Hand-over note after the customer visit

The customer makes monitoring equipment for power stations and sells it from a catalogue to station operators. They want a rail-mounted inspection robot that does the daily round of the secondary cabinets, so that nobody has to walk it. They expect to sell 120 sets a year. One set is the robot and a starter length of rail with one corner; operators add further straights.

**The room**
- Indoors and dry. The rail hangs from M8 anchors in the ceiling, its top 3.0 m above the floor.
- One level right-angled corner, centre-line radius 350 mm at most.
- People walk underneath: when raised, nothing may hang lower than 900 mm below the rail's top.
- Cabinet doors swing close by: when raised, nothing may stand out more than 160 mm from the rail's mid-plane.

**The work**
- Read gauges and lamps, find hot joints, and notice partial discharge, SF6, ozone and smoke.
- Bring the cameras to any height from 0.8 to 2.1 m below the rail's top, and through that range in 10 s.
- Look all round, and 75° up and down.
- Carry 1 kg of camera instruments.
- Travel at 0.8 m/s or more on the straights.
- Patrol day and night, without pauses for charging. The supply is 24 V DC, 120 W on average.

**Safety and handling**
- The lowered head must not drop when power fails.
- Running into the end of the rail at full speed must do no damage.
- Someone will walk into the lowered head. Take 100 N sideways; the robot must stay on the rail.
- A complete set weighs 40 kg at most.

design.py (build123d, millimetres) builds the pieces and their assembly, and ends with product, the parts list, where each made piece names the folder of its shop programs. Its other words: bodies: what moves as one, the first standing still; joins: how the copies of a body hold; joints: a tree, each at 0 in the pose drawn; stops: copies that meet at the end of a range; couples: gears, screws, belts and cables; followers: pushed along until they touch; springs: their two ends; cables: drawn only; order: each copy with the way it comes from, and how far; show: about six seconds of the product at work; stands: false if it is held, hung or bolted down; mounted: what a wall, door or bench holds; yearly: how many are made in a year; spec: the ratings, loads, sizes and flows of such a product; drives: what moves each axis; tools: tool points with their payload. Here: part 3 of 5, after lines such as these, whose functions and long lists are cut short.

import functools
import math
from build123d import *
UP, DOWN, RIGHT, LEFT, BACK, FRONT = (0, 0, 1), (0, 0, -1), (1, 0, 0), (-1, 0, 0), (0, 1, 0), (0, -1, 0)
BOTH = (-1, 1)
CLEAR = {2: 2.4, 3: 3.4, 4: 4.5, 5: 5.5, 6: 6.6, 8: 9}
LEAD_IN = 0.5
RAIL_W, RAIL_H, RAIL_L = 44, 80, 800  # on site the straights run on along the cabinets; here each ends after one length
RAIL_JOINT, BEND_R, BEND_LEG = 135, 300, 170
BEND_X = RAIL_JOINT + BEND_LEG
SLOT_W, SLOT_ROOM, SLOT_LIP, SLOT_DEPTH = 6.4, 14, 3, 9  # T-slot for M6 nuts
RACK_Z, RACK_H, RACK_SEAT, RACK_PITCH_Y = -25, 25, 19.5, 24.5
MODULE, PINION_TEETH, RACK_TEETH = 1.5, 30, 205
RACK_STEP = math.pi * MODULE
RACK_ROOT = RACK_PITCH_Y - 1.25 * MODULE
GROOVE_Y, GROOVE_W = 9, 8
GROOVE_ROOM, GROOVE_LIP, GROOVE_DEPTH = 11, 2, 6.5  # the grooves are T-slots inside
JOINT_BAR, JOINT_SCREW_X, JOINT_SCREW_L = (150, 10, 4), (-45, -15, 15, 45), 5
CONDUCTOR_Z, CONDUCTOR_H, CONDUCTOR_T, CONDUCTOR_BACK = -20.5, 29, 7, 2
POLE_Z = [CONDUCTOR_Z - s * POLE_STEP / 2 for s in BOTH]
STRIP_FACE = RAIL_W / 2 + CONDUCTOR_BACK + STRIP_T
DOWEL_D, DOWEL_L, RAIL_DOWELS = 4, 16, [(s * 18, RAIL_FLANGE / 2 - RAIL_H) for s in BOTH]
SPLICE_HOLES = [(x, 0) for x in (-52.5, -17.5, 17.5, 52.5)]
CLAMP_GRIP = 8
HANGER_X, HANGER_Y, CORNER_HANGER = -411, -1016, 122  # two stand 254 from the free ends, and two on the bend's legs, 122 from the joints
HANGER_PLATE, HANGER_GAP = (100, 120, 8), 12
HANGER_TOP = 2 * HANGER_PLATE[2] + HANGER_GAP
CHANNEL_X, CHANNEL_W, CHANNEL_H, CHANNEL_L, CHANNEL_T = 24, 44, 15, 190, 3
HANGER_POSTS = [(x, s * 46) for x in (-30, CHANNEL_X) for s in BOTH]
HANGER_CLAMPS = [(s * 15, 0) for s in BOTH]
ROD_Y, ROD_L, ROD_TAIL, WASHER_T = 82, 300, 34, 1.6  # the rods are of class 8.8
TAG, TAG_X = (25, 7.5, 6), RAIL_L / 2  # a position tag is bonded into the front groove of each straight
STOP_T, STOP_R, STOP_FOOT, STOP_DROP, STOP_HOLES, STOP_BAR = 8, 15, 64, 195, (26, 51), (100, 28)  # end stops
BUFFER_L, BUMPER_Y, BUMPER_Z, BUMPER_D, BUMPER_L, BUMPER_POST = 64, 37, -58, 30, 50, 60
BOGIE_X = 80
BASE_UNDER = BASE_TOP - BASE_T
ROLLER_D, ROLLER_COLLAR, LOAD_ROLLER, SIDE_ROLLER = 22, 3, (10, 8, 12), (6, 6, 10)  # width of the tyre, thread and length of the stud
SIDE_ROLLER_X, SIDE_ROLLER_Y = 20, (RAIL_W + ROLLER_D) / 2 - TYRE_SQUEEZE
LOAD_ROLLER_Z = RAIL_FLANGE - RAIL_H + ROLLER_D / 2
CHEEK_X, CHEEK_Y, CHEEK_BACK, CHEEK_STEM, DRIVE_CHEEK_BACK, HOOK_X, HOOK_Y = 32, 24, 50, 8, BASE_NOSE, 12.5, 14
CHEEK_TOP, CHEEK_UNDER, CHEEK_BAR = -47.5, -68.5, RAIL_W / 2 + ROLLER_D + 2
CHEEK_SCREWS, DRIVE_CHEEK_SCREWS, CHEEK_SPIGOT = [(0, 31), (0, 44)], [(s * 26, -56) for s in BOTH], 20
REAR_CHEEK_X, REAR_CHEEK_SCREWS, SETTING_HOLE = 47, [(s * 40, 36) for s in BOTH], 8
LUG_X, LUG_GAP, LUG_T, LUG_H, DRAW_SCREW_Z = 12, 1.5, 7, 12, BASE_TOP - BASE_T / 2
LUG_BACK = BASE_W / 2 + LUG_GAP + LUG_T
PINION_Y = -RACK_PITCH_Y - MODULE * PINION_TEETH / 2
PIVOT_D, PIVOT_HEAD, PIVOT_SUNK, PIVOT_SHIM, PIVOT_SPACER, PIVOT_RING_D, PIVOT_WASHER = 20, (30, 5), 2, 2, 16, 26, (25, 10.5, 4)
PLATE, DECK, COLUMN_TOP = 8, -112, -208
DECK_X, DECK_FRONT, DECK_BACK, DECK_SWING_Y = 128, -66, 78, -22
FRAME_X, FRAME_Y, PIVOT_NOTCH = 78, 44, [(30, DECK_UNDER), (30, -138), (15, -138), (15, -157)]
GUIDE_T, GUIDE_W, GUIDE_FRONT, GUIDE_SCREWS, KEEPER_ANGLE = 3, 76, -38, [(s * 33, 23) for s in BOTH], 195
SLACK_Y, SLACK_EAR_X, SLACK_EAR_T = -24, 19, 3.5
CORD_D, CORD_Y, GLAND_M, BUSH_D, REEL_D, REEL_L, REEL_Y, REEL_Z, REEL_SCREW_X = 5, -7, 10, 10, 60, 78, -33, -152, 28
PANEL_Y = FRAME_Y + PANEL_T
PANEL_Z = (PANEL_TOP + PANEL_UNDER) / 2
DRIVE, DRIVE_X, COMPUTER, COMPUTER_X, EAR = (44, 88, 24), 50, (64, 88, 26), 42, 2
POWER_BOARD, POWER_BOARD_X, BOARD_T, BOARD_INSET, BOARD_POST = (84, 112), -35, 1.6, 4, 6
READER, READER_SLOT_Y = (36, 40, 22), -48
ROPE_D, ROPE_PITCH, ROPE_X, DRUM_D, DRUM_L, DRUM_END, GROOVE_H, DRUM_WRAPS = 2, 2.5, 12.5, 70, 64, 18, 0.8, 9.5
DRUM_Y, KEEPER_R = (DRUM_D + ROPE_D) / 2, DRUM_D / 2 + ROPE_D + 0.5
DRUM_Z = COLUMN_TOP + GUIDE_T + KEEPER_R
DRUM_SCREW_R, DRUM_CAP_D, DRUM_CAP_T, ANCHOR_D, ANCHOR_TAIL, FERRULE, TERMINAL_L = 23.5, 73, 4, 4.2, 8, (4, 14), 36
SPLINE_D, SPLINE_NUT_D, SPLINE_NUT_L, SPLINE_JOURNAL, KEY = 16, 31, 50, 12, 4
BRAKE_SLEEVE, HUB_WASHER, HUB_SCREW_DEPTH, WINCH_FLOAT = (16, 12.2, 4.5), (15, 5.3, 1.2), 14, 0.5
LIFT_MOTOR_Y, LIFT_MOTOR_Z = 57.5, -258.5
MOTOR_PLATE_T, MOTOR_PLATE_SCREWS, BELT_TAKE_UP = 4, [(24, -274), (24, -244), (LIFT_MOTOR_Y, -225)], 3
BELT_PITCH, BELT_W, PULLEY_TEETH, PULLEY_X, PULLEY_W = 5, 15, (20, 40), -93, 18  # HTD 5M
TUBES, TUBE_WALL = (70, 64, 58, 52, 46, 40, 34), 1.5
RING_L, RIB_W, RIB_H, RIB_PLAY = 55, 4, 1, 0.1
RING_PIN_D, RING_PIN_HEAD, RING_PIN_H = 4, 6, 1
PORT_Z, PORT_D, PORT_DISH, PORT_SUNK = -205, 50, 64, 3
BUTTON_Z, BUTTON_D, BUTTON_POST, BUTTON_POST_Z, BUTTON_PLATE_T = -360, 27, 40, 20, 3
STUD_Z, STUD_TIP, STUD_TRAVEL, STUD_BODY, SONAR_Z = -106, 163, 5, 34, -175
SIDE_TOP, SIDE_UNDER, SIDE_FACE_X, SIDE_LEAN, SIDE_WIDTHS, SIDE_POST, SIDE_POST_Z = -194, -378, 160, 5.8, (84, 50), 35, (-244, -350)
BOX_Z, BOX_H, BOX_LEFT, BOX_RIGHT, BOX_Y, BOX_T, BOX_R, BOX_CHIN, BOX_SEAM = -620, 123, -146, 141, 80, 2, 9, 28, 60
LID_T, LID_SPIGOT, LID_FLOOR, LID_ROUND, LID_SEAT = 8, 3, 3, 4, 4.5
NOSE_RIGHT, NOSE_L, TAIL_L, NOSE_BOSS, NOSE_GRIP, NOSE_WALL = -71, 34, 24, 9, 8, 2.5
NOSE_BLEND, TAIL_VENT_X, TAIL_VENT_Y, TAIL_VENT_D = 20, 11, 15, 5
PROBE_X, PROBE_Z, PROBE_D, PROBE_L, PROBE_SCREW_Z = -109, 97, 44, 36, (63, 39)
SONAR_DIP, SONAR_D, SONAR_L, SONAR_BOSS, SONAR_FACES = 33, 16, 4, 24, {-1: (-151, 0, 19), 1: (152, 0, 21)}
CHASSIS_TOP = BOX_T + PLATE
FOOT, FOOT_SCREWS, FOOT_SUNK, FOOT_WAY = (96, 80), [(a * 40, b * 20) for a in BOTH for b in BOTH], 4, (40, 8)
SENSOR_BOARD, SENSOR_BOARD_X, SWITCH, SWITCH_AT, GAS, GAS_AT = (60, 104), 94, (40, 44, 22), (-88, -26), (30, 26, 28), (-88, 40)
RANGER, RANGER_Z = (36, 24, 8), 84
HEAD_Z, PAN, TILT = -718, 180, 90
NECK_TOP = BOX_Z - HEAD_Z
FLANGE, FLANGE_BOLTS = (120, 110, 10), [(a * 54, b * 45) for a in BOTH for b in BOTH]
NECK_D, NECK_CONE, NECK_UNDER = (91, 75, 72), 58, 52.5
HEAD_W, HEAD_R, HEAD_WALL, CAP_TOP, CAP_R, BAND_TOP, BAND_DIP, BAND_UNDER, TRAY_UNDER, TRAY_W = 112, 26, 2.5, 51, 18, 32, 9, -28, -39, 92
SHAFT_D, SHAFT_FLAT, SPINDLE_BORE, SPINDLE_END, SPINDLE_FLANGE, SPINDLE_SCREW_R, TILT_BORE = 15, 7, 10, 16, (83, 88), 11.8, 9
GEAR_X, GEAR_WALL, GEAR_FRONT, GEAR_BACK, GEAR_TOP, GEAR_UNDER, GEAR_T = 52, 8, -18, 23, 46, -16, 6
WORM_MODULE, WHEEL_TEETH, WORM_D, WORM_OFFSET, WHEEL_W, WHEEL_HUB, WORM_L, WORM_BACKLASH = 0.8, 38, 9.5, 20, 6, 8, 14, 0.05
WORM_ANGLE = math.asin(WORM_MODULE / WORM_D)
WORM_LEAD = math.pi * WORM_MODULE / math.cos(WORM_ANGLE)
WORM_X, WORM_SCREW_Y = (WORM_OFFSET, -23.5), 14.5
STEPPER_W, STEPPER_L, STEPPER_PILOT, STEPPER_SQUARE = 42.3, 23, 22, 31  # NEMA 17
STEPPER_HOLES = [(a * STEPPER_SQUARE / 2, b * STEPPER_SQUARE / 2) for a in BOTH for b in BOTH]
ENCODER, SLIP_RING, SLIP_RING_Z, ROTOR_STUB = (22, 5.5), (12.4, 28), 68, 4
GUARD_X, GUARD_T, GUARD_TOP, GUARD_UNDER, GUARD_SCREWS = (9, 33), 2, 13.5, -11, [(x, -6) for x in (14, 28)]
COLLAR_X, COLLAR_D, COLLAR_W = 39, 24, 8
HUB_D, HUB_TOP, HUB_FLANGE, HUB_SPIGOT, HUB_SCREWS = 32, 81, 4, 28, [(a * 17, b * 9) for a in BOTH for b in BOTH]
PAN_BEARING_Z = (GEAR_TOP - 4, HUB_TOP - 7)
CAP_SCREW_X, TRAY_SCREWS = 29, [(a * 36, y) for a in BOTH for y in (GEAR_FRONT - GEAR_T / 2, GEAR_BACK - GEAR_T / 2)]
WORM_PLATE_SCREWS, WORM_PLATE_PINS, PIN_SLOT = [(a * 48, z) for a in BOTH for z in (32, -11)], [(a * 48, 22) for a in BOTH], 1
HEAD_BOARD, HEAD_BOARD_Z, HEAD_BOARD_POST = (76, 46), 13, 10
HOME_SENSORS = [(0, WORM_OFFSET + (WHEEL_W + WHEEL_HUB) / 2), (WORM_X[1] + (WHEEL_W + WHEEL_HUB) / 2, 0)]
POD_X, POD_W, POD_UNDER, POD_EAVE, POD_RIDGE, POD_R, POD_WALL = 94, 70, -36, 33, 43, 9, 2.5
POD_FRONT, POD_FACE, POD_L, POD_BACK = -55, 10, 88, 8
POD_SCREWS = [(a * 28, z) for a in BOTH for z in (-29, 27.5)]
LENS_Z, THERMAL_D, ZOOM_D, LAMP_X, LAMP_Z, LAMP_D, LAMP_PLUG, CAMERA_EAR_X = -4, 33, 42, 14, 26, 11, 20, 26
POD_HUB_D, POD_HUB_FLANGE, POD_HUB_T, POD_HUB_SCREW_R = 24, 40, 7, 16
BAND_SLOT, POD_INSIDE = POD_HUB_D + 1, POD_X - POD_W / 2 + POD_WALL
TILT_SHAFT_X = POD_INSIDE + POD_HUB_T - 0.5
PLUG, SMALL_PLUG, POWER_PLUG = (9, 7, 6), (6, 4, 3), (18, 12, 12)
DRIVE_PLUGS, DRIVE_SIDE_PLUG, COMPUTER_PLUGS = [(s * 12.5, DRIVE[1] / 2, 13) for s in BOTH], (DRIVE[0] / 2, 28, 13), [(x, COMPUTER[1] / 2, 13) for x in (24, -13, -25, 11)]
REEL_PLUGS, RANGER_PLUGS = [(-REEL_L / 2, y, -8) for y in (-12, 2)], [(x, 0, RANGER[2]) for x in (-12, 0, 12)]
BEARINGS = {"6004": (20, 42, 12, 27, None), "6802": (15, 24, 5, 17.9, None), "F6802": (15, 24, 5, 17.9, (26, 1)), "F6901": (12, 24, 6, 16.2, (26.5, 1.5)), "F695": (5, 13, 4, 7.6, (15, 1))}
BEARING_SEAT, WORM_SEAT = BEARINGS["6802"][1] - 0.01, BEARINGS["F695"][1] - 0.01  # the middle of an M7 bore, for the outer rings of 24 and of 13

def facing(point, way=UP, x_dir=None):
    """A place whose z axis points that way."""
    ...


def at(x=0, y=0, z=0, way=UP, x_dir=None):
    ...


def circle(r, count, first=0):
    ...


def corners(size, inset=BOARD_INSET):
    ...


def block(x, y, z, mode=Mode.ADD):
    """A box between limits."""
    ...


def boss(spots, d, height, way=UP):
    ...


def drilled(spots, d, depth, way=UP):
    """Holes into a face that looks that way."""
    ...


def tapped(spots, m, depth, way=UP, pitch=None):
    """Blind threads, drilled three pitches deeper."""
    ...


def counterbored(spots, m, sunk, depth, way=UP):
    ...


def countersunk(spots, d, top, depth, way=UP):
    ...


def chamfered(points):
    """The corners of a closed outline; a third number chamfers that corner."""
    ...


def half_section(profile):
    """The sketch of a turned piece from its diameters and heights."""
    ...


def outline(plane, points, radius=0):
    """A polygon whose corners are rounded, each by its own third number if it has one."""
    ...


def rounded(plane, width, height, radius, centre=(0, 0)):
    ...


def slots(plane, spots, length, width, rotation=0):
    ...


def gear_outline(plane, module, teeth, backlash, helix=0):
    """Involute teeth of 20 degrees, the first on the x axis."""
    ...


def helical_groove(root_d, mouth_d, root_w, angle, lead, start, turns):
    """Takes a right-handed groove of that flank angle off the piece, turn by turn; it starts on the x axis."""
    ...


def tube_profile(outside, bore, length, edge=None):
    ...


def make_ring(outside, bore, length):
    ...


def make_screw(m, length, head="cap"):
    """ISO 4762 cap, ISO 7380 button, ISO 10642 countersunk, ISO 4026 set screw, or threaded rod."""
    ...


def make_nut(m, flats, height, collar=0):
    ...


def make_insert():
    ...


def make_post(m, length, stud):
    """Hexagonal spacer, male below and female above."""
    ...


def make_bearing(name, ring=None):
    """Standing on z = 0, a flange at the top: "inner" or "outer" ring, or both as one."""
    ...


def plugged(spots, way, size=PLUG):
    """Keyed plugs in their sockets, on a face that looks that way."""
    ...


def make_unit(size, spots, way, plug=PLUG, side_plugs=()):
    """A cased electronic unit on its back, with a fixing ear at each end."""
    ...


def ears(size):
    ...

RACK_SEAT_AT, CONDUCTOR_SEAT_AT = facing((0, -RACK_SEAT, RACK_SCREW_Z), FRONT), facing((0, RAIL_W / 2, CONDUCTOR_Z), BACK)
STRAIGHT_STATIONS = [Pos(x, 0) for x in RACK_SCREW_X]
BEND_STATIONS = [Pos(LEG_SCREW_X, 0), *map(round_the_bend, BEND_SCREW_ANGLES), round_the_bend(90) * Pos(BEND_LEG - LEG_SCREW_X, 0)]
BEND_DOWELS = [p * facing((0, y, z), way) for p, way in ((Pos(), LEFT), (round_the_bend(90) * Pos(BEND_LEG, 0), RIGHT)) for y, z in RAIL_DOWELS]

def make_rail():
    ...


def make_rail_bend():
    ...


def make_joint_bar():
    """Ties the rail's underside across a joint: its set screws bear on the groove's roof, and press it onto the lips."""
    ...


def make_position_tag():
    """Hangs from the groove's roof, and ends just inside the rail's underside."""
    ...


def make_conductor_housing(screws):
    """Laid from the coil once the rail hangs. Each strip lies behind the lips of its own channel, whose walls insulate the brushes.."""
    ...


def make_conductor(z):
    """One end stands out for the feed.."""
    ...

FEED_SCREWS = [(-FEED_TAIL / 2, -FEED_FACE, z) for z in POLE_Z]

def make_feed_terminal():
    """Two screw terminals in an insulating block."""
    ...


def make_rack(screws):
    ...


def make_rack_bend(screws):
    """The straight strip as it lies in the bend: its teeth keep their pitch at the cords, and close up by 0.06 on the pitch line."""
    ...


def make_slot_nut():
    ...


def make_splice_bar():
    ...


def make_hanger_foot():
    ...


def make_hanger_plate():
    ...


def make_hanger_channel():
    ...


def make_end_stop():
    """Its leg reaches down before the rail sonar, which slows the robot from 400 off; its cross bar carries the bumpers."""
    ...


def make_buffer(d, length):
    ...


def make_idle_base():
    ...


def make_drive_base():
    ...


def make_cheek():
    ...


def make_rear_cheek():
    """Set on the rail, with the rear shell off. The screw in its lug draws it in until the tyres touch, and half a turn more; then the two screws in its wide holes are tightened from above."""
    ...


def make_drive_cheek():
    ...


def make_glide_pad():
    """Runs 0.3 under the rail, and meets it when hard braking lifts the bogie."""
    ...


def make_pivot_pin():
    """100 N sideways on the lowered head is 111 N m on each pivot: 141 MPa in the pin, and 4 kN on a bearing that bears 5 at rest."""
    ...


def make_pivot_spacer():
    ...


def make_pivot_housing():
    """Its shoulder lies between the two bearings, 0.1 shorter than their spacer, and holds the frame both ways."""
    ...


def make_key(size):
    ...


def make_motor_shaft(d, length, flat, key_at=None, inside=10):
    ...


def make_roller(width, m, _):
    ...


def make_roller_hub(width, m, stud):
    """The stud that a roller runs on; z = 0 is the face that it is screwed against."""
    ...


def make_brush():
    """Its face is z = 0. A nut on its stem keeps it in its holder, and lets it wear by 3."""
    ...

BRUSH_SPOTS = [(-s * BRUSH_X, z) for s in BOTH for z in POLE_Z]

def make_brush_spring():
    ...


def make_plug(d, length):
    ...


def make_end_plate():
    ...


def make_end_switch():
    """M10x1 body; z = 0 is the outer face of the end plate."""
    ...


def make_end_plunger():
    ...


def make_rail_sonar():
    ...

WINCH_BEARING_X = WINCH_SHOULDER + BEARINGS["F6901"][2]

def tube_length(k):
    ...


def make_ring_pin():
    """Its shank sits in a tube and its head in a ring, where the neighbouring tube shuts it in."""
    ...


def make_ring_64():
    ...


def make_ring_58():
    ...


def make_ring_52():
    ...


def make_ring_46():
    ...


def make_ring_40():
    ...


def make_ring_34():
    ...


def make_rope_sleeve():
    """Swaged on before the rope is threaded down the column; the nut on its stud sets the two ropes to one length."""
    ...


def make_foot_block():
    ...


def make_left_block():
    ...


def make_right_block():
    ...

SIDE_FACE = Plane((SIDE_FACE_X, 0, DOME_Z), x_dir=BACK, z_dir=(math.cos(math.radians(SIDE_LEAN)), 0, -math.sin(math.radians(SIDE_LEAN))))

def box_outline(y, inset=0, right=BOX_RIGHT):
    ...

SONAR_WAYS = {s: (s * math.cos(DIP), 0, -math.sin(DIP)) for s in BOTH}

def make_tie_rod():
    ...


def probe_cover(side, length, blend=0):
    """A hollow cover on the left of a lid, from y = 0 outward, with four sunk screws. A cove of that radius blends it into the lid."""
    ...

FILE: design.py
def keyhole(y, grow):
    """The raised boss round the probe: a round head that runs out into a tongue."""
    head, tongue, tip = PROBE_D / 2 + 2 + grow / 4, 16 + grow, 27
    lean = math.asin((head - tongue) / (PROBE_Z - tip))
    touch = lambda z, r, s: (PROBE_X + s * r * math.cos(lean), z - r * math.sin(lean))
    with BuildSketch(Plane.XZ.offset(-y)) as sketch:
        with BuildLine():
            ThreePointArc(touch(PROBE_Z, head, 1), (PROBE_X, PROBE_Z + head), touch(PROBE_Z, head, -1))
            ThreePointArc(touch(tip, tongue, -1), (PROBE_X, tip - tongue), touch(tip, tongue, 1))
            for s in BOTH:
                Line(touch(PROBE_Z, head, s), touch(tip, tongue, s))
        make_face()
    return sketch.sketch


PROBE_FACE = NOSE_L + NOSE_BOSS


def make_probe_nose():
    with BuildPart() as nose:
        probe_cover(-1, NOSE_L, NOSE_BLEND)
        loft([keyhole(1 - NOSE_L, 5), keyhole(-PROBE_FACE, 0)])
        drilled([(PROBE_X, -PROBE_FACE, PROBE_Z)], PROBE_D + 1.6, NOSE_BOSS + NOSE_WALL, FRONT)
        counterbored([(PROBE_X, -PROBE_FACE, z) for z in PROBE_SCREW_Z], 3, 4, 15, FRONT)
    return nose.part


def make_probe_tail():
    with BuildPart() as tail:
        probe_cover(1, TAIL_L)
        drilled([(PROBE_X + 7 * a, TAIL_L, 66 + 7 * b) for a in range(-2, 3) for b in range(-3, 4)], 3, NOSE_WALL, BACK)  # air for the gas sensor
        drilled([(PROBE_X + s * TAIL_VENT_X, TAIL_VENT_Y, 0) for s in BOTH], TAIL_VENT_D, NOSE_WALL + 1.5, DOWN)
    return tail.part


def make_probe():
    """Partial-discharge sensor; its face is z = 0, and its tongue lies behind the nose's boss."""
    behind = NOSE_BOSS + NOSE_WALL
    with BuildPart() as probe:
        revolve(half_section([(0, -PROBE_L), (PROBE_D - 8, -PROBE_L), (PROBE_D - 8, -behind - 6), (PROBE_D, -behind - 6), (PROBE_D, 0, 0.8), (0, 0)]), Axis.Z)
        block((-8, 8), (PROBE_SCREW_Z[1] - PROBE_Z - 7, 0), (-behind - 6, -behind))
        drilled([(0, z - PROBE_Z, -behind) for z in PROBE_SCREW_Z], 3, 6)
    return probe.part


def make_sonar_holder(side):
    with BuildPart() as holder:
        with Locations(facing(SONAR_FACES[side], SONAR_WAYS[side], BACK)):
            boss([(0, 0, 0)], SONAR_BOSS, 28, DOWN)
        fillet(edges().filter_by(GeomType.CIRCLE).sort_by(Axis((0, 0, 0), SONAR_WAYS[side]))[-1], 1.5)
        extrude(box_outline(0, -0.1), 20, both=True, mode=Mode.SUBTRACT)
        with Locations(facing(SONAR_FACES[side], SONAR_WAYS[side], BACK)):
            drilled([(0, 0, 0)], SONAR_D + 0.2, SONAR_L)
            drilled([(0, 0, 0)], 7, 28)
    return holder.part


def make_left_holder():
    return make_sonar_holder(-1)


def make_right_holder():
    return make_sonar_holder(1)


def make_ranger():
    with BuildPart() as ranger:
        extrude(rounded(Plane.XY, *RANGER[:2], 2), RANGER[2])
        plugged(RANGER_PLUGS, UP, SMALL_PLUG)
    return ranger.part


def make_chassis():
    with BuildPart() as chassis:
        extrude(outline(Plane.XY.offset(BOX_T), [(-112, -66), (128, -66), (128, 66), (-112, 66)], 8), PLATE)
        extrude(rounded(Plane.XY.offset(BOX_T), FOOT_WAY[0], 112, 10), PLATE, mode=Mode.SUBTRACT)
        extrude(rounded(Plane.XY.offset(BOX_T), 44, 76, 10, (SENSOR_BOARD_X, 0)), PLATE, mode=Mode.SUBTRACT)
        drilled([(x, y, CHASSIS_TOP) for x, y in FLANGE_BOLTS], 6, PLATE)
        drilled([(x, y, CHASSIS_TOP) for x, y in FOOT_SCREWS], 5, PLATE)
        drilled([(x, y, CHASSIS_TOP) for x, y in CHASSIS_UNITS + [(SENSOR_BOARD_X + x, y) for x, y in corners(SENSOR_BOARD)]], 3, PLATE)
    return chassis.part


CHASSIS_UNITS = [(u + x, v + y) for size, (u, v) in ((SWITCH, SWITCH_AT), (GAS, GAS_AT)) for x, y in ears(size)]


# ---------------------------------------------------------------- head

NECK_ROOT = NECK_TOP - FLANGE[2]
NECK_BLANK, NECK_WEB = 164, SPINDLE_FLANGE[1] + 5.5
SEAL = (HUB_D, 42, 4)
NECK = [(52, NECK_UNDER), (NECK_D[2], NECK_UNDER, 1), (NECK_D[2], NECK_CONE - 2), (NECK_D[1], NECK_CONE), (NECK_D[0], NECK_ROOT), (NECK_BLANK, NECK_ROOT), (NECK_BLANK, NECK_TOP), (34, NECK_TOP, LEAD_IN), (34, NECK_WEB), (16, NECK_WEB), (16, SPINDLE_FLANGE[1], LEAD_IN), (38, SPINDLE_FLANGE[1]), (38, NECK_CONE + SEAL[2]), (SEAL[1], NECK_CONE + SEAL[2]), (SEAL[1], NECK_CONE, LEAD_IN), (52, NECK_CONE)]


def make_neck():
    with BuildPart() as neck:
        revolve(half_section(NECK), Axis.Z)
        extrude(rounded(Plane.XY, FLANGE[0], FLANGE[1], 5), NECK_TOP, mode=Mode.INTERSECT)
        drilled([(x, y, NECK_TOP) for x, y in FLANGE_BOLTS], CLEAR[6], FLANGE[2])
        drilled([(x, y, NECK_WEB) for x, y in circle(SPINDLE_SCREW_R, 4, 45)], CLEAR[3], 10)
    return neck.part


CLIP_Z = PAN_BEARING_Z[0]
SPINDLE_D, SLIP_RING_SEAT = SHAFT_D - 0.02, SLIP_RING[0] + 0.1  # it stands still, and slides through its bearings

PAN_SPINDLE = [(SPINDLE_BORE, SPINDLE_END, LEAD_IN), (SPINDLE_D, SPINDLE_END, LEAD_IN), (SPINDLE_D, CLIP_Z - 1.1), (14.3, CLIP_Z - 1.1), (14.3, CLIP_Z), (SPINDLE_D, CLIP_Z), (SPINDLE_D, HUB_TOP - 2), (17.5, HUB_TOP - 2), (17.5, SPINDLE_FLANGE[0]), (31, SPINDLE_FLANGE[0], LEAD_IN), (31, SPINDLE_FLANGE[1], LEAD_IN),
               (15.96, SPINDLE_FLANGE[1]), (15.96, SPINDLE_FLANGE[1] + 4, LEAD_IN), (SLIP_RING_SEAT, SPINDLE_FLANGE[1] + 4, 0.3), (SLIP_RING_SEAT, SLIP_RING_Z), (SPINDLE_BORE, SLIP_RING_Z)]  # groove for DIN 471 15x1


def make_pan_spindle():
    with BuildPart() as spindle:
        revolve(half_section(PAN_SPINDLE), Axis.Z)
        block((-8, 8), (-10, -SHAFT_FLAT), (HOME_SENSORS[0][1] - 3.5, HOME_SENSORS[0][1] + 3.5), Mode.SUBTRACT)
        drilled([(x, y, SPINDLE_FLANGE[1]) for x, y in circle(SPINDLE_SCREW_R, 4, 45)], 3, 5)
    return spindle.part


def make_slip_ring():
    with BuildPart() as case:
        boss([(0, 0, 0)], *SLIP_RING)
        drilled([(0, 0, 0)], 7.1, 10, DOWN)
    return case.part


PAN_HUB = [(BEARING_SEAT, CLIP_Z, LEAD_IN), (HUB_SPIGOT - 0.04, CLIP_Z, LEAD_IN), (HUB_SPIGOT - 0.04, GEAR_TOP), (46, GEAR_TOP), (46, GEAR_TOP + HUB_FLANGE, LEAD_IN), (HUB_D, GEAR_TOP + HUB_FLANGE), (HUB_D, HUB_TOP, 1), (20.5, HUB_TOP), (20.5, HUB_TOP - 2), (BEARING_SEAT, HUB_TOP - 2)]


def make_pan_hub():
    with BuildPart() as hub:
        revolve(half_section(PAN_HUB), Axis.Z)
        drilled([(x, y, GEAR_TOP + HUB_FLANGE) for x, y in HUB_SCREWS], CLEAR[3], HUB_FLANGE)
    return hub.part


PAN_SPACER = tube_profile(23.9, 20.5, PAN_BEARING_Z[1] - PAN_BEARING_Z[0] - BEARINGS["6802"][2], 0.3)


def make_pan_spacer():
    with BuildPart() as spacer:
        revolve(half_section(PAN_SPACER), Axis.Z)
    return spacer.part


PAN_SLEEVE = tube_profile(17.8, SHAFT_D + 0.2, PAN_BEARING_Z[1] - PAN_BEARING_Z[0] - BEARINGS["6802"][2], 0.3)


def make_pan_sleeve():
    """Between the inner rings."""
    with BuildPart() as sleeve:
        revolve(half_section(PAN_SLEEVE), Axis.Z)
    return sleeve.part


def make_gear_frame():
    inner, wall, roof = GEAR_X - GEAR_WALL, GEAR_BACK - GEAR_T, GEAR_TOP - GEAR_T
    with BuildPart() as frame:
        extrude(outline(Plane.XZ.offset(-GEAR_FRONT), chamfered([(-GEAR_X, GEAR_UNDER), (GEAR_X, GEAR_UNDER), (GEAR_X, GEAR_TOP, 8), (-GEAR_X, GEAR_TOP, 8)])), GEAR_BACK - GEAR_FRONT, dir=BACK)
        extrude(outline(Plane.XZ.offset(-GEAR_FRONT), [(-inner, GEAR_UNDER - 1), (inner, GEAR_UNDER - 1), (inner, roof, 5.5), (-inner, roof, 5.5)]), wall - GEAR_FRONT, dir=BACK, mode=Mode.SUBTRACT)
        drilled([(x, GEAR_BACK, WORM_OFFSET) for x in WORM_X], STEPPER_PILOT, GEAR_T, BACK)
        countersunk([(x + a, wall, WORM_OFFSET + b) for x in WORM_X for a, b in STEPPER_HOLES], CLEAR[3], 6.72, GEAR_T, FRONT)
        drilled([(GEAR_X, 0, 0)], BEARING_SEAT, 2 * GEAR_X, RIGHT)
        countersunk([(0, 0, GEAR_TOP)], HUB_SPIGOT, HUB_SPIGOT + 2 * LEAD_IN, GEAR_T)
        drilled([(x, y, GEAR_TOP) for x, y in HUB_SCREWS + [(s * CAP_SCREW_X, 0) for s in BOTH]], 3, GEAR_T)
        tapped([(x, GEAR_FRONT, z) for x, z in WORM_PLATE_SCREWS], 3, 7.5, FRONT)
        drilled([(x, GEAR_FRONT, z) for x, z in WORM_PLATE_PINS], 2, 7, FRONT)
        tapped([(x, y, GEAR_UNDER) for x, y in TRAY_SCREWS if y > 0], 3, 8, DOWN)
        drilled([(x, wall, z) for x, z in GUARD_SCREWS], 3, GEAR_T, FRONT)
        drilled([(COLLAR_X, wall, 0)], 4, GEAR_T, FRONT)
    return frame.part


def make_worm_guard():
    """A shelf between the pan worm and the cameras' leads.."""
    wall, t = GEAR_BACK - GEAR_T, GUARD_T
    section = [(GEAR_FRONT + 1, GUARD_TOP), (wall, GUARD_TOP, 2 * t), (wall, GUARD_UNDER), (wall - t, GUARD_UNDER), (wall - t, GUARD_TOP - t, t), (GEAR_FRONT + 1, GUARD_TOP - t)]
    with BuildPart() as guard:
        extrude(outline(Plane.YZ.offset(GUARD_X[0]), section), GUARD_X[1] - GUARD_X[0])
        drilled([(x, wall, z) for x, z in GUARD_SCREWS], CLEAR[3], t, BACK)
    return guard.part


def make_collar():
    """The head of its screw meets the stop screw at 150 degrees of tilt either way, before the leads are taut.."""
    with BuildPart() as collar:
        revolve(half_section(tube_profile(COLLAR_D, SHAFT_D + 0.04, COLLAR_W, LEAD_IN)), Axis.Z)
        drilled([(0, -COLLAR_D / 2, COLLAR_W / 2)], 4, COLLAR_D / 2, FRONT)
    return collar.part


HEAD_BOARD_HOLES = [(x, HEAD_BOARD_Z + z) for x, z in corners(HEAD_BOARD)]


def make_worm_plate():
    face = GEAR_FRONT - GEAR_T
    with BuildPart() as plate:
        extrude(outline(Plane.XZ.offset(-GEAR_FRONT), [(-GEAR_X, GEAR_UNDER), (GEAR_X, GEAR_UNDER), (GEAR_X, 37), (-GEAR_X, 37)], 3), GEAR_T, dir=FRONT)
        drilled([(x, face, WORM_OFFSET) for x in WORM_X], WORM_SEAT, GEAR_T, FRONT)
        drilled([(x, face, z) for x, z in WORM_PLATE_SCREWS], CLEAR[3], GEAR_T, FRONT)
        drilled([(x, face, z) for x, z in WORM_PLATE_PINS[:1]], 2, GEAR_T, FRONT)
        extrude(slots(Plane.XZ.offset(-GEAR_FRONT), WORM_PLATE_PINS[1:], 2 + PIN_SLOT, 2), GEAR_T, dir=FRONT, mode=Mode.SUBTRACT)
        drilled([(x, face, z) for x, z in HEAD_BOARD_HOLES], 3, GEAR_T, FRONT)
        drilled([(x, face, z) for x, z in HOME_SENSORS], 4.1, GEAR_T, FRONT)
        tapped([(x, y, GEAR_UNDER) for x, y in TRAY_SCREWS if y < 0], 3, 6, DOWN)
    return plate.part


WORM_TIP, WORM_ROOT = WORM_D + 2 * WORM_MODULE - 0.1, WORM_D - 2.5 * WORM_MODULE - 0.1
WORM_GROOVE = {"root_d": WORM_ROOT, "root_w": 0.52, "angle": 40, "lead": WORM_LEAD}
WORM_NECK, WORM_SHOULDER, WORM_END = 7.2, GEAR_FRONT + 1, GEAR_BACK - 3.5
WORM_CHAMFER = (WORM_TIP - WORM_NECK) / 2  # both ends of the thread, to below its root
WORM = [(0, WORM_SHOULDER - 13.5), (4, WORM_SHOULDER - 13.5, LEAD_IN), (4, WORM_SHOULDER - 9), (2.9, WORM_SHOULDER - 9), (2.9, WORM_SHOULDER - 7.5), (5, WORM_SHOULDER - 7.5, 0.3), (5, WORM_SHOULDER), (WORM_NECK, WORM_SHOULDER), (WORM_NECK, -WORM_L / 2), (WORM_TIP, WORM_CHAMFER - WORM_L / 2), (WORM_TIP, WORM_L / 2 - WORM_CHAMFER), (WORM_NECK, WORM_L / 2), (WORM_NECK, WORM_L / 2 + 4.5), (WORM_TIP, WORM_L / 2 + 4.5), (WORM_TIP, WORM_END, LEAD_IN), (5, WORM_END, 0.3), (5, WORM_END - 10), (0, WORM_END - 10)]


def make_worm():
    """A groove lies on its x axis at z = 0, where it meets the wheel."""
    with BuildPart() as worm:
        revolve(half_section(WORM), Axis.Z)
        helical_groove(mouth_d=WORM_TIP + 0.2, start=-4 * WORM_LEAD, turns=8, **WORM_GROOVE)
        drilled([(0, -WORM_TIP / 2, WORM_SCREW_Y)], 3, WORM_TIP / 2, FRONT)
    return worm.part


WHEEL_D = WORM_MODULE * (WHEEL_TEETH / math.cos(WORM_ANGLE) + 2)
WHEEL = [(SHAFT_D + 0.02, -WHEEL_W / 2, LEAD_IN), (WHEEL_D, -WHEEL_W / 2), (WHEEL_D, WHEEL_W / 2), (24, WHEEL_W / 2), (24, WHEEL_W / 2 + WHEEL_HUB, LEAD_IN), (SHAFT_D + 0.02, WHEEL_W / 2 + WHEEL_HUB, LEAD_IN)]


def make_worm_wheel():
    twist = math.degrees(WHEEL_W / 2 * math.tan(WORM_ANGLE) / (WHEEL_D / 2 - WORM_MODULE))
    with BuildPart() as wheel:
        revolve(half_section([WHEEL[0], (20, -WHEEL_W / 2), (20, WHEEL_W / 2), *WHEEL[3:]]), Axis.Z)
        with BuildPart():
            loft([gear_outline(Plane.XY.offset(s * WHEEL_W / 2).rotated((0, 0, s * twist)), WORM_MODULE, WHEEL_TEETH, WORM_BACKLASH, WORM_ANGLE) for s in BOTH], ruled=True, clean=False)
            drilled([(0, 0, WHEEL_W / 2)], 18, WHEEL_W)
        drilled([(0, -12, (WHEEL_W + WHEEL_HUB) / 2)], 4, 8, FRONT)
    return wheel.part


TILT_SHAFT = [(TILT_BORE, -TILT_SHAFT_X, LEAD_IN), (SHAFT_D, -TILT_SHAFT_X, LEAD_IN), (SHAFT_D, TILT_SHAFT_X, LEAD_IN), (TILT_BORE, TILT_SHAFT_X, LEAD_IN)]
TILT_FLATS = [HOME_SENSORS[1][0], COLLAR_X, -POD_INSIDE - POD_HUB_T / 2, POD_INSIDE + POD_HUB_T / 2]
TILT_WINDOW = (14, 34, 7)


def make_tilt_shaft():
    """Flats for four screws, and a window for the pods' cables, all on one side."""
    with BuildPart() as shaft:
        revolve(half_section(TILT_SHAFT).rotate(Axis.Z, -90), Axis.Z)
        for z in TILT_FLATS:
            block((-8, 8), (-10, -SHAFT_FLAT), (z - 3.5, z + 3.5), Mode.SUBTRACT)
        extrude(slots(Plane.XZ, [(0, TILT_WINDOW[0])], *TILT_WINDOW[1:], 90), 10, mode=Mode.SUBTRACT)
    return shaft.part


def make_stepper():
    with BuildPart() as motor:
        extrude(outline(Plane.XY, chamfered([(a * STEPPER_W / 2, b * STEPPER_W / 2, 4) for a, b in ((1, 1), (-1, 1), (-1, -1), (1, -1))])), -STEPPER_L)
        boss([(0, 0, 0)], STEPPER_PILOT - 0.04, 2)
        boss([(0, 0, -STEPPER_L)], *ENCODER, DOWN)
        block((-8, 8), (-STEPPER_W / 2 - 5, 0), (-18, -8))
        drilled([(x, y, 0) for x, y in STEPPER_HOLES], 3, 5.5)
        drilled([(0, 0, 2)], 5.1, 12)
    return motor.part


def head_plan(z, inset=0):
    return rounded(Plane.XY.offset(z), HEAD_W - 2 * inset, HEAD_W - 2 * inset, HEAD_R - inset)


def under_brow(lift=0):
    """All that lies under the seam between cap and band, which dips toward the middle."""
    x = HEAD_W / 2 + 1
    with BuildSketch(Plane.XZ) as sketch:
        with BuildLine():
            ThreePointArc((-x, BAND_TOP + lift), (0, BAND_TOP - BAND_DIP + lift), (x, BAND_TOP + lift))
            Polyline((x, BAND_TOP + lift), (x, TRAY_UNDER), (-x, TRAY_UNDER), (-x, BAND_TOP + lift))
        make_face()
    return sketch.sketch


def make_head_cap():
    low = BAND_TOP - BAND_DIP - 2
    with BuildPart() as room:
        extrude(head_plan(low, HEAD_WALL), CAP_TOP - HEAD_WALL - low)
        fillet(faces().sort_by(Axis.Z)[-1].edges(), CAP_R - HEAD_WALL)
    with BuildPart() as cap:
        extrude(head_plan(low), CAP_TOP - low)
        fillet(faces().sort_by(Axis.Z)[-1].edges(), CAP_R)
        add(room.part, mode=Mode.SUBTRACT)
        extrude(under_brow(0.3), HEAD_W, both=True, mode=Mode.SUBTRACT)
        for s in BOTH:  # tongues that close the band's slots
            block((s * (HEAD_W / 2 - HEAD_WALL), s * HEAD_W / 2), (0.2 - BAND_SLOT / 2, BAND_SLOT / 2 - 0.2), (6, CAP_TOP - CAP_R))
        drilled([(HEAD_W / 2, 0, 0)], BAND_SLOT, HEAD_W, RIGHT)
        boss([(s * CAP_SCREW_X, 0, GEAR_TOP) for s in BOTH], 9, CAP_TOP - GEAR_TOP - 1)
        drilled([(0, 0, CAP_TOP)], 47, HEAD_WALL)
        countersunk([(s * CAP_SCREW_X, 0, CAP_TOP) for s in BOTH], CLEAR[3], 6.72, CAP_TOP - GEAR_TOP)
    return cap.part


def make_head_band():
    with BuildPart() as band:
        extrude(head_plan(BAND_UNDER), BAND_TOP - BAND_UNDER)
        extrude(head_plan(BAND_UNDER, HEAD_WALL), BAND_TOP - BAND_UNDER, mode=Mode.SUBTRACT)
        extrude(under_brow(), HEAD_W, both=True, mode=Mode.INTERSECT)
        extrude(slots(Plane.YZ, [(0, BAND_TOP)], 2 * BAND_TOP + BAND_SLOT, BAND_SLOT, 90), HEAD_W, both=True, mode=Mode.SUBTRACT)  # lets the band come off past the pods' hubs
    return band.part


def make_head_tray():
    draw = (HEAD_W - TRAY_W) / 2
    with BuildPart() as tray:
        loft([head_plan(TRAY_UNDER, draw), head_plan(BAND_UNDER - 1)], ruled=True)
        extrude(head_plan(BAND_UNDER - 1), 1)
        extrude(head_plan(BAND_UNDER, HEAD_WALL + 0.2), 3)
        loft([head_plan(TRAY_UNDER + HEAD_WALL, draw + 1), head_plan(BAND_UNDER - 2.5, 2 * HEAD_WALL)], ruled=True, mode=Mode.SUBTRACT)
        extrude(head_plan(BAND_UNDER - 2.5, 2 * HEAD_WALL), 6, mode=Mode.SUBTRACT)
        boss([(x, y, TRAY_UNDER + 1) for x, y in TRAY_SCREWS], 11, GEAR_UNDER - TRAY_UNDER - 1)
        counterbored([(x, y, TRAY_UNDER) for x, y in TRAY_SCREWS], 3, GEAR_UNDER - TRAY_UNDER - 5, GEAR_UNDER - TRAY_UNDER, DOWN)
    return tray.part


# ---------------------------------------------------------------- pods: z is the line of sight, y is up

def pod_outline(z, inset=0):
    x, slope = POD_W / 2 - inset, (POD_RIDGE - POD_EAVE) / (POD_W / 2)
    ridge = POD_RIDGE - inset * math.hypot(1, slope)
    return outline(Plane.XY.offset(z), [(-x, POD_UNDER + inset), (x, POD_UNDER + inset), (x, ridge - slope * x), (0, ridge, 20 - inset), (-x, ridge - slope * x)], POD_R - inset)


POD_MOUTH = -POD_FRONT - POD_FACE
POD_REAR = POD_MOUTH - POD_L


def pod_section():
    with BuildSketch() as hollow:
        add(pod_outline(0, POD_WALL))
        with Locations(*POD_SCREWS):
            Circle(4.6, mode=Mode.SUBTRACT)
        for x, y in POD_SCREWS:
            with Locations((x + math.copysign(5, x), y), (x, y + math.copysign(5, y))):
                Rectangle(9.2, 9.2, mode=Mode.SUBTRACT)
    with BuildSketch() as section:
        add(pod_outline(0))
        add(hollow.faces().sort_by(SortBy.AREA)[-1], mode=Mode.SUBTRACT)
    return section.sketch


def make_pod_body(side):
    """The wall toward the head takes the hub."""
    wall, way = -side * POD_W / 2, (-side, 0, 0)
    with BuildPart() as body:
        with BuildSketch(Plane.XY.offset(POD_REAR)):
            add(pod_section())
        extrude(amount=POD_L)
        tapped([(x, y, POD_MOUTH) for x, y in POD_SCREWS], 3, 8)
        tapped([(x, y, POD_REAR) for x, y in POD_SCREWS], 3, 8, DOWN)
        drilled([(wall, 0, 0)], POD_HUB_D, POD_WALL, way)
        countersunk([(wall, y, z) for y, z in circle(POD_HUB_SCREW_R, 4, 45)], CLEAR[3], 6.72, POD_WALL, way)
    return body.part


def make_left_pod():
    return make_pod_body(-1)


def make_right_pod():
    return make_pod_body(1)


def pod_face(window):
    top = POD_MOUTH + POD_FACE
    extrude(pod_outline(POD_MOUTH), POD_FACE)
    fillet(faces().sort_by(Axis.Z)[-1].edges(), 2)
    counterbored([(x, y, top) for x, y in POD_SCREWS], 3, 4, POD_FACE)
    countersunk([(0, LENS_Z, top)], window, window + 2, 4)
    drilled([(0, LENS_Z, top)], window - 5, POD_FACE)
    tapped([(s * CAMERA_EAR_X, LENS_Z, POD_MOUTH) for s in BOTH], 3, 6, DOWN)


def make_zoom_face():
    with BuildPart() as face:
        pod_face(ZOOM_D)
        drilled([(s * LAMP_X, LAMP_Z, POD_MOUTH + POD_FACE) for s in BOTH], LAMP_D + 0.1, POD_FACE)
    return face.part


def make_thermal_face():
    with BuildPart() as face:
        pod_face(THERMAL_D)
    return face.part


def make_pod_back():
    with BuildPart() as back:
        extrude(pod_outline(POD_REAR), -POD_BACK)
        fillet(faces().sort_by(Axis.Z)[0].edges(), 3)
        counterbored([(x, y, POD_REAR - POD_BACK) for x, y in POD_SCREWS], 3, POD_BACK - 4, POD_BACK, DOWN)
        extrude(rounded(Plane.XY.offset(POD_REAR), 44, 60, 6), -5, mode=Mode.SUBTRACT)
    return back.part


POD_HUB_START = GEAR_X + BEARINGS["F6802"][4][1]
POD_HUB = [(SHAFT_D + 0.02, POD_HUB_START, 0.3), (17.8, POD_HUB_START), (17.8, POD_HUB_START + 1), (POD_HUB_D - 0.04, POD_HUB_START + 1, LEAD_IN), (POD_HUB_D - 0.04, POD_INSIDE), (POD_HUB_FLANGE, POD_INSIDE), (POD_HUB_FLANGE, POD_INSIDE + POD_HUB_T, LEAD_IN), (SHAFT_D + 0.02, POD_INSIDE + POD_HUB_T, LEAD_IN)]


def make_pod_hub():
    with BuildPart() as hub:
        revolve(half_section(POD_HUB), Axis.Z)
        drilled([(x, y, POD_INSIDE + POD_HUB_T) for x, y in circle(POD_HUB_SCREW_R, 4, 45)], 3, POD_HUB_T)
        drilled([(0, -POD_HUB_FLANGE / 2, POD_INSIDE + POD_HUB_T / 2)], 4, 15, FRONT)
    return hub.part


def make_camera(width, height, length, lens, lamps=()):
    """A camera block behind z = 0, with two fixing ears and its lens barrel."""
    with BuildPart() as camera:
        extrude(rounded(Plane.XY, width, height, 3), -length)
        extrude(slots(Plane.XY, [(0, 0)], 2 * CAMERA_EAR_X + 7, 9), -3)
        boss([(0, 0, 0)], lens, 5)
        drilled([(s * CAMERA_EAR_X, 0, 0) for s in BOTH], CLEAR[3], 3)
        plugged([(0, 0, -length)], DOWN, SMALL_PLUG)
        for x in lamps:
            plugged([(x, height / 2, -LAMP_PLUG)], BACK, SMALL_PLUG)
    return camera.part


# ---------------------------------------------------------------- places

RAIL_START, SIDE_RUN = RAIL_JOINT - RAIL_L, BEND_X + BEND_R
RACK_START = BEND_X - RACK_TEETH * RACK_STEP
SIDE_JOINT = -BEND_R - BEND_LEG
RAILS, BEND = [at(RAIL_START), at(SIDE_RUN, SIDE_JOINT, 0, UP, FRONT)], at(RAIL_JOINT)
RACKS = [at(RACK_START, -RACK_PITCH_Y, RACK_Z), at(BEND_X, -BEND_R, RACK_Z), at(SIDE_RUN - RACK_PITCH_Y, -BEND_R, RACK_Z, UP, FRONT)]
STATIONS = [p * station for p, stations in ((RAILS[0], STRAIGHT_STATIONS), (BEND, BEND_STATIONS), (RAILS[1], STRAIGHT_STATIONS)) for station in stations]
RACK_SCREWS, CONDUCTOR_SCREWS = ([p * seat for p in STATIONS] for seat in (RACK_SEAT_AT, CONDUCTOR_SEAT_AT))
RACK_HOLES = [[p.inverse() * screw for screw in screws] for p, screws in zip(RACKS, (RACK_SCREWS[:3], RACK_SCREWS[3:-3], RACK_SCREWS[-3:]))]
SPLICES = [at(RAIL_JOINT), at(SIDE_RUN, SIDE_JOINT, 0, UP, FRONT)]
JOINT_BARS = [p * Pos(0, s * GROOVE_Y, GROOVE_LIP - RAIL_H) for p in SPLICES for s in BOTH]
HANGERS = [at(HANGER_X), at(SIDE_RUN, HANGER_Y, 0, UP, BACK), at(RAIL_JOINT + CORNER_HANGER), at(SIDE_RUN, SIDE_JOINT + CORNER_HANGER, 0, UP, BACK)]
CORNER_CLAMPS = [p * Pos(x, y) for p in HANGERS[2:] for x, y in HANGER_CLAMPS]
STOPS = [at(RAIL_START), at(SIDE_RUN, SIDE_JOINT - RAIL_L, 0, UP, BACK)]
RAIL_CLAMPS = [p * Pos(x, y) for places, holes in ((SPLICES, SPLICE_HOLES), (HANGERS[:2], HANGER_CLAMPS)) for p in places for x, y in holes]
STOP_CLAMPS = [p * Pos(x, 0) for p in STOPS for x in STOP_HOLES]
FRONT_BUMPERS, REAR_BUMPERS = ([p * facing((-STOP_R, s * hand * BUMPER_Y, BUMPER_Z), RIGHT) for p, hand in zip(STOPS, (1, -1))] for s in BOTH)
REAR_POST = BUMPER_POST + CHEEK_X - REAR_CHEEK_X
RODS = [p * Pos(CHANNEL_X, s * ROD_Y, HANGER_TOP) for p in HANGERS for s in BOTH]

IDLE, DRIVEN = at(-BOGIE_X), at(BOGIE_X)
HALF_TURN = Rot(0, 0, 180)
PIVOTS = [IDLE, DRIVEN]
CHEEKS = [IDLE * HALF_TURN, IDLE, DRIVEN, DRIVEN * HALF_TURN]
CHEEK_BOLTS = [p * facing((x, y, BASE_UNDER), DOWN) for p, screws in ((CHEEKS[0], CHEEK_SCREWS), (DRIVEN, DRIVE_CHEEK_SCREWS)) for x, y in screws]
REAR_CHEEK_BOLTS = [p * Pos(x, y, CHEEK_TOP) for p in PIVOTS for x, y in REAR_CHEEK_SCREWS]
AXLES = [p * facing((0, CHEEK_Y, LOAD_ROLLER_Z), FRONT) for p in CHEEKS]
SIDE_AXLES = [p * facing((s * SIDE_ROLLER_X, SIDE_ROLLER_Y, z), way) for p in CHEEKS for z, way in ((CHEEK_TOP, UP), (CHEEK_UNDER, DOWN)) for s in BOTH]
TOOTH_TURN = 360 / PINION_TEETH
PINION_TURN = (90 + (BOGIE_X - RACK_START) % RACK_STEP / RACK_STEP * TOOTH_TURN + TOOTH_TURN / 2) % TOOTH_TURN - TOOTH_TURN / 2
PINION_AT = DRIVEN * Pos(0, PINION_Y) * Rot(0, 0, PINION_TURN)
BRUSHES = [IDLE * facing((x, STRIP_FACE, z), FRONT) for x, z in BRUSH_SPOTS]
ENDS = [at() * HALF_TURN, at()]
WINCH = at(0, DRUM_Y, DRUM_Z, RIGHT, FRONT)
DRUM_AT = WINCH * Pos(0, 0, DRUM_END - DRUM_L)
BRAKE_AT = WINCH * Pos(0, 0, FRAME_X + PLATE)
WINCH_BEARINGS = [at(WINCH_FLOAT - WINCH_BEARING_X, DRUM_Y, DRUM_Z, RIGHT), at(WINCH_BEARING_X, DRUM_Y, DRUM_Z, LEFT)]
SLACK_AT, REEL_AT = at(0, SLACK_Y, COLUMN_TOP + GUIDE_T), at(0, REEL_Y, REEL_Z)
LIFT_MOTOR = at(-FRAME_X - PLATE, LIFT_MOTOR_Y, LIFT_MOTOR_Z, LEFT, FRONT)
MOTOR_CLAMPS = [at(-FRAME_X - PLATE - MOTOR_PLATE_T, y, z, LEFT) for y, z in MOTOR_PLATE_SCREWS]
PULLEYS = [at(PULLEY_X, LIFT_MOTOR_Y, LIFT_MOTOR_Z, LEFT, DOWN), at(PULLEY_X, DRUM_Y, DRUM_Z, LEFT, FRONT)]
FRONT_PANEL, REAR_PANEL = at(0, -PANEL_Y, PANEL_Z, FRONT), at(0, PANEL_Y, PANEL_Z, BACK, LEFT)
UNITS = [(FRONT_PANEL * Pos(s * DRIVE_X, 0), DRIVE) for s in BOTH] + [(REAR_PANEL * Pos(-COMPUTER_X, 0), COMPUTER), (at(0, 0, DECK), READER)]
POWER_AT = REAR_PANEL * Pos(-POWER_BOARD_X, 0)
BUTTON_AT = FRONT_PANEL * Pos(0, BUTTON_Z - PANEL_Z)
PORT = at(0, DECK_FRONT, PORT_Z, FRONT)
SIDE_AT = at() * SIDE_FACE.location
SHELLS = [at(), at() * HALF_TURN]


def tube_top(k):
    return COLUMN_TOP - (k > 0)


def ring_places(k):
    """On top of tube k, and in the mouth of the tube round it."""
    return [at(0, 0, tube_top(k) - RING_L), at(0, 0, tube_top(k - 1) - tube_length(k - 1))]


def ring_halves(k):
    return [p * turn for p in ring_places(k) for turn in (HALF_TURN, Rot())]


def ring_pins(k):
    """Those of the top ring go in from outside, those of the mouth ring from inside."""
    seats = (TUBES[k] / 2, -math.sqrt((TUBES[k - 1] / 2 - TUBE_WALL) ** 2 - (RING_PIN_HEAD / 2) ** 2))
    return [p * facing((s * abs(r), 0, RING_L / 2), (math.copysign(1, s * r), 0, 0)) for p, r in zip(ring_places(k), seats) for s in BOTH]


BOX, HEAD = at(0, 0, BOX_Z), at(0, 0, HEAD_Z)
LID_FACE = BOX_Y + LID_T
BOX_UNITS = [(BOX * Pos(*SWITCH_AT, CHASSIS_TOP), SWITCH), (BOX * Pos(*GAS_AT, CHASSIS_TOP), GAS)]
SENSOR_AT = BOX * Pos(SENSOR_BOARD_X, 0, CHASSIS_TOP)
RANGER_AT = BOX * facing((BOX_RIGHT - BOX_T, 0, RANGER_Z), LEFT)
PROBE_AT = BOX * facing((PROBE_X, -LID_FACE - PROBE_FACE, PROBE_Z), FRONT)
STEPPERS = [HEAD * facing((x, GEAR_BACK, WORM_OFFSET), FRONT) for x in WORM_X]
WORMS = [HEAD * facing((x, 0, WORM_OFFSET), BACK, way) for x, way in zip(WORM_X, (LEFT, DOWN))]
WORM_BEARINGS = [HEAD * facing((x, GEAR_FRONT - GEAR_T / 2, WORM_OFFSET), way) for x in WORM_X for way in (BACK, FRONT)]
TILT_AXIS = [HEAD * facing((0, 0, 0), LEFT, UP), HEAD * facing((0, 0, 0), RIGHT, DOWN)]
WHEELS = [HEAD * Pos(0, 0, WORM_OFFSET), TILT_AXIS[1] * Pos(0, 0, WORM_X[1])]
WORM_PLATE = HEAD * facing((0, GEAR_FRONT - GEAR_T, 0), FRONT)
HEAD_BOARD_AT = WORM_PLATE * Pos(0, HEAD_BOARD_Z)
PODS = [HEAD * facing((s * POD_X, 0, 0), FRONT) for s in BOTH]
BOARDS = [(POWER_AT, POWER_BOARD, BOARD_POST), (SENSOR_AT, SENSOR_BOARD, BOARD_POST), (HEAD_BOARD_AT, HEAD_BOARD, HEAD_BOARD_POST)]
ZOOM_BLOCK, THERMAL_CORE = (38, 42, 70, 34), (30, 30, 40, 26)

if __name__ == "__main__":
    make_screw, make_bearing = functools.cache(make_screw), functools.cache(make_bearing)
    rail, slot_nut, splice_bar, end_stop, buffer = make_rail(), make_slot_nut(), make_splice_bar(), make_end_stop(), make_buffer(BUMPER_D, BUFFER_L)
    bumper, bumper_post, rod_washer, long_dowel = make_buffer(BUMPER_D, BUMPER_L), make_post(6, BUMPER_POST, 8), make_ring(16, 8.4, WASHER_T), make_plug(DOWEL_D, DOWEL_L)
    joint_bar, position_tag, rear_post, rear_cheek, pivot_washer = make_joint_bar(), make_position_tag(), make_post(6, REAR_POST, 8), make_rear_cheek(), make_ring(*PIVOT_WASHER)
    hanger_foot, hanger_plate, hanger_channel, hanger_spacer, rod_nut = make_hanger_foot(), make_hanger_plate(), make_hanger_channel(), make_ring(12, 6.4, HANGER_GAP), make_nut(8, 13, 6.8)

    pivot_pin, pivot_spacer, pivot_housing, pivot_nut = make_pivot_pin(), make_pivot_spacer(), make_pivot_housing(), make_nut(10, 16, 8.4, 3)
    roller, roller_hub, side_roller, side_roller_hub = make_roller(*LOAD_ROLLER), make_roller_hub(*LOAD_ROLLER), make_roller(*SIDE_ROLLER), make_roller_hub(*SIDE_ROLLER)
    brush_spring, brush, brush_nut, pivot_shim = make_brush_spring(), make_brush(), make_nut(3, 5.5, 2.4, 1.6), make_ring(PIVOT_RING_D, PIVOT_D + 0.2, PIVOT_SHIM)
    end_plate, end_switch, rail_sonar, servo_drive = make_end_plate(), make_end_switch(), make_rail_sonar(), make_unit(DRIVE, DRIVE_PLUGS, BACK, POWER_PLUG, [DRIVE_SIDE_PLUG])
    board_post, head_post, button_post, side_post = make_post(3, BOARD_POST, 3), make_post(3, HEAD_BOARD_POST, 5), make_post(4, BUTTON_POST, 6), make_post(4, SIDE_POST, 6)
    ring_64, ring_58, ring_52, ring_46, ring_40, ring_34 = make_ring_64(), make_ring_58(), make_ring_52(), make_ring_46(), make_ring_40(), make_ring_34()
    glide_pad, ring_pin, end_plunger, winch_key, ferrule = make_glide_pad(), make_ring_pin(), make_end_plunger(), make_key(KEY), make_ring(FERRULE[0], ROPE_D, FERRULE[1])
    end_switch_nut, sonar_nut, post_nut, slot_washer = make_nut(10, 16, 5), make_nut(18, 24, 4), make_nut(4, 7, 2), make_ring(10, 5.3, 1)
    foot_block, left_block, right_block, insert = make_foot_block(), make_left_block(), make_right_block(), make_insert()
    tie_rod, sonar, rope_sleeve, washer = make_tie_rod(), make_plug(SONAR_D, SONAR_L), make_rope_sleeve(), make_ring(12, 6.4, WASHER_T)
    stepper, stepper_shaft, worm, worm_wheel, lock_nut = make_stepper(), make_motor_shaft(5, 13, 2), make_worm(), make_worm_wheel(), make_nut(4, 7, 3.2, 1.8)
    dowel, home_sensor, pod_hub, pod_back, lamp = make_plug(2, 10), make_plug(4, 12), make_pod_hub(), make_pod_back(), make_plug(LAMP_D, POD_FACE)
    assembly = Compound(children=[
        *[p * rail for p in RAILS],  # Rail
        BEND * make_rail_bend(),  # Rail bend-1
        *[BEND * p * Pos(0, 0, -DOWEL_L / 2) * long_dowel for p in BEND_DOWELS],  # Rail dowel
        RACKS[0] * make_rack(RACK_HOLES[0]),  # Rack-1
        RACKS[1] * make_rack_bend(RACK_HOLES[1]),  # Rack bend-1
        RACKS[2] * make_rack(RACK_HOLES[2]),  # Side rack-1
        *[p * Pos(0, 0, RACK_ROOT - RACK_SEAT) * make_screw(3, 6, "button") for p in RACK_SCREWS],  # Rack screw
        RAILS[0] * make_conductor_housing([RAILS[0].inverse() * p for p in CONDUCTOR_SCREWS]),  # Conductor housing-1
        RAILS[0] * make_conductor(POLE_Z[0]),  # Plus conductor-1
        RAILS[0] * make_conductor(POLE_Z[1]),  # Minus conductor-1
        *[p * Pos(0, 0, CONDUCTOR_T) * make_screw(3, 10, "button") for p in CONDUCTOR_SCREWS],  # Conductor screw
        STOPS[1] * make_feed_terminal(),  # Feed terminal-1
        *[STOPS[1] * facing((x, -STRIP_FACE - 6, z), FRONT) * make_screw(4, 6, "set") for x, _, z in FEED_SCREWS],  # Feed screw
        *[p * Pos(0, 0, -SLOT_LIP) * slot_nut for p in RAIL_CLAMPS + STOP_CLAMPS + CORNER_CLAMPS],  # Slot nut
        *[p * Pos(0, 0, CLAMP_GRIP) * make_screw(6, 16) for p in RAIL_CLAMPS + CORNER_CLAMPS],  # Rail screw
        *[p * splice_bar for p in SPLICES],  # Splice bar
        *[p * joint_bar for p in JOINT_BARS],  # Joint bar
        *[p * facing((x, 0, GROOVE_DEPTH - GROOVE_LIP - JOINT_SCREW_L), DOWN) * make_screw(5, JOINT_SCREW_L, "set") for p in JOINT_BARS for x in JOINT_SCREW_X],  # Joint screw
        *[p * Pos(TAG_X, -GROOVE_Y, GROOVE_DEPTH - RAIL_H) * position_tag for p in RAILS],  # Position tag
        *[p * hanger_foot for p in HANGERS],  # Hanger foot
        *[p * Pos(x, y, HANGER_PLATE[2]) * hanger_spacer for p in HANGERS for x, y in HANGER_POSTS],  # Hanger spacer
        *[p * Pos(0, 0, HANGER_TOP - HANGER_PLATE[2]) * hanger_plate for p in HANGERS],  # Hanger plate
        *[p * Pos(CHANNEL_X, 0, HANGER_TOP) * hanger_channel for p in HANGERS],  # Hanger channel
        *[p * Pos(x, y, HANGER_TOP + CHANNEL_T * (x == CHANNEL_X)) * make_screw(6, 30) for p in HANGERS for x, y in HANGER_POSTS],  # Hanger screw
        *[p * Pos(0, 0, ROD_L - ROD_TAIL) * make_screw(8, ROD_L, "rod") for p in RODS],  # Hanger rod
        *[p * Pos(0, 0, z) * rod_washer for z in (CHANNEL_T, -WASHER_T) for p in RODS],  # Rod washer
        *[p * Pos(0, 0, z) * rod_nut for z in (CHANNEL_T + WASHER_T, -WASHER_T - 6.8) for p in RODS],  # Rod nut
        *[p * end_stop for p in STOPS],  # End stop
        *[p * Pos(0, 0, STOP_T) * make_screw(6, 16) for p in STOP_CLAMPS],  # Stop screw
        *[p * facing((-STOP_R, 0, STUD_Z), RIGHT) * buffer for p in STOPS],  # Buffer
        *[p * bumper_post for p in FRONT_BUMPERS],  # Bumper post
        *[p * rear_post for p in REAR_BUMPERS],  # Rear bumper post
        *[p * Pos(0, 0, post) * bumper for pair in zip(FRONT_BUMPERS, REAR_BUMPERS) for p, post in zip(pair, (BUMPER_POST, REAR_POST))],  # Bumper

        IDLE * make_idle_base(),  # Idle bogie base-1
        DRIVEN * make_drive_base(),  # Drive bogie base-1
        CHEEKS[0] * make_cheek(),  # Cheek-1
        *[p * rear_cheek for p in PIVOTS],  # Rear cheek
        DRIVEN * make_drive_cheek(),  # Drive cheek-1
        *[p * washer for p in CHEEK_BOLTS + REAR_CHEEK_BOLTS],  # Cheek washer
        *[p * Pos(0, 0, WASHER_T) * make_screw(6, 25) for p in CHEEK_BOLTS],  # Cheek screw
        *[p * Pos(0, 0, WASHER_T) * make_screw(6, 50) for p in REAR_CHEEK_BOLTS],  # Rear cheek screw
        *[p * facing((0, LUG_BACK, DRAW_SCREW_Z), BACK) * make_screw(5, 20) for p in PIVOTS],  # Draw screw
        *[p * roller_hub for p in AXLES],  # Roller hub
        *[p * Pos(0, 0, ROLLER_COLLAR) * roller for p in AXLES],  # Roller
        *[p * side_roller_hub for p in SIDE_AXLES],  # Side roller hub
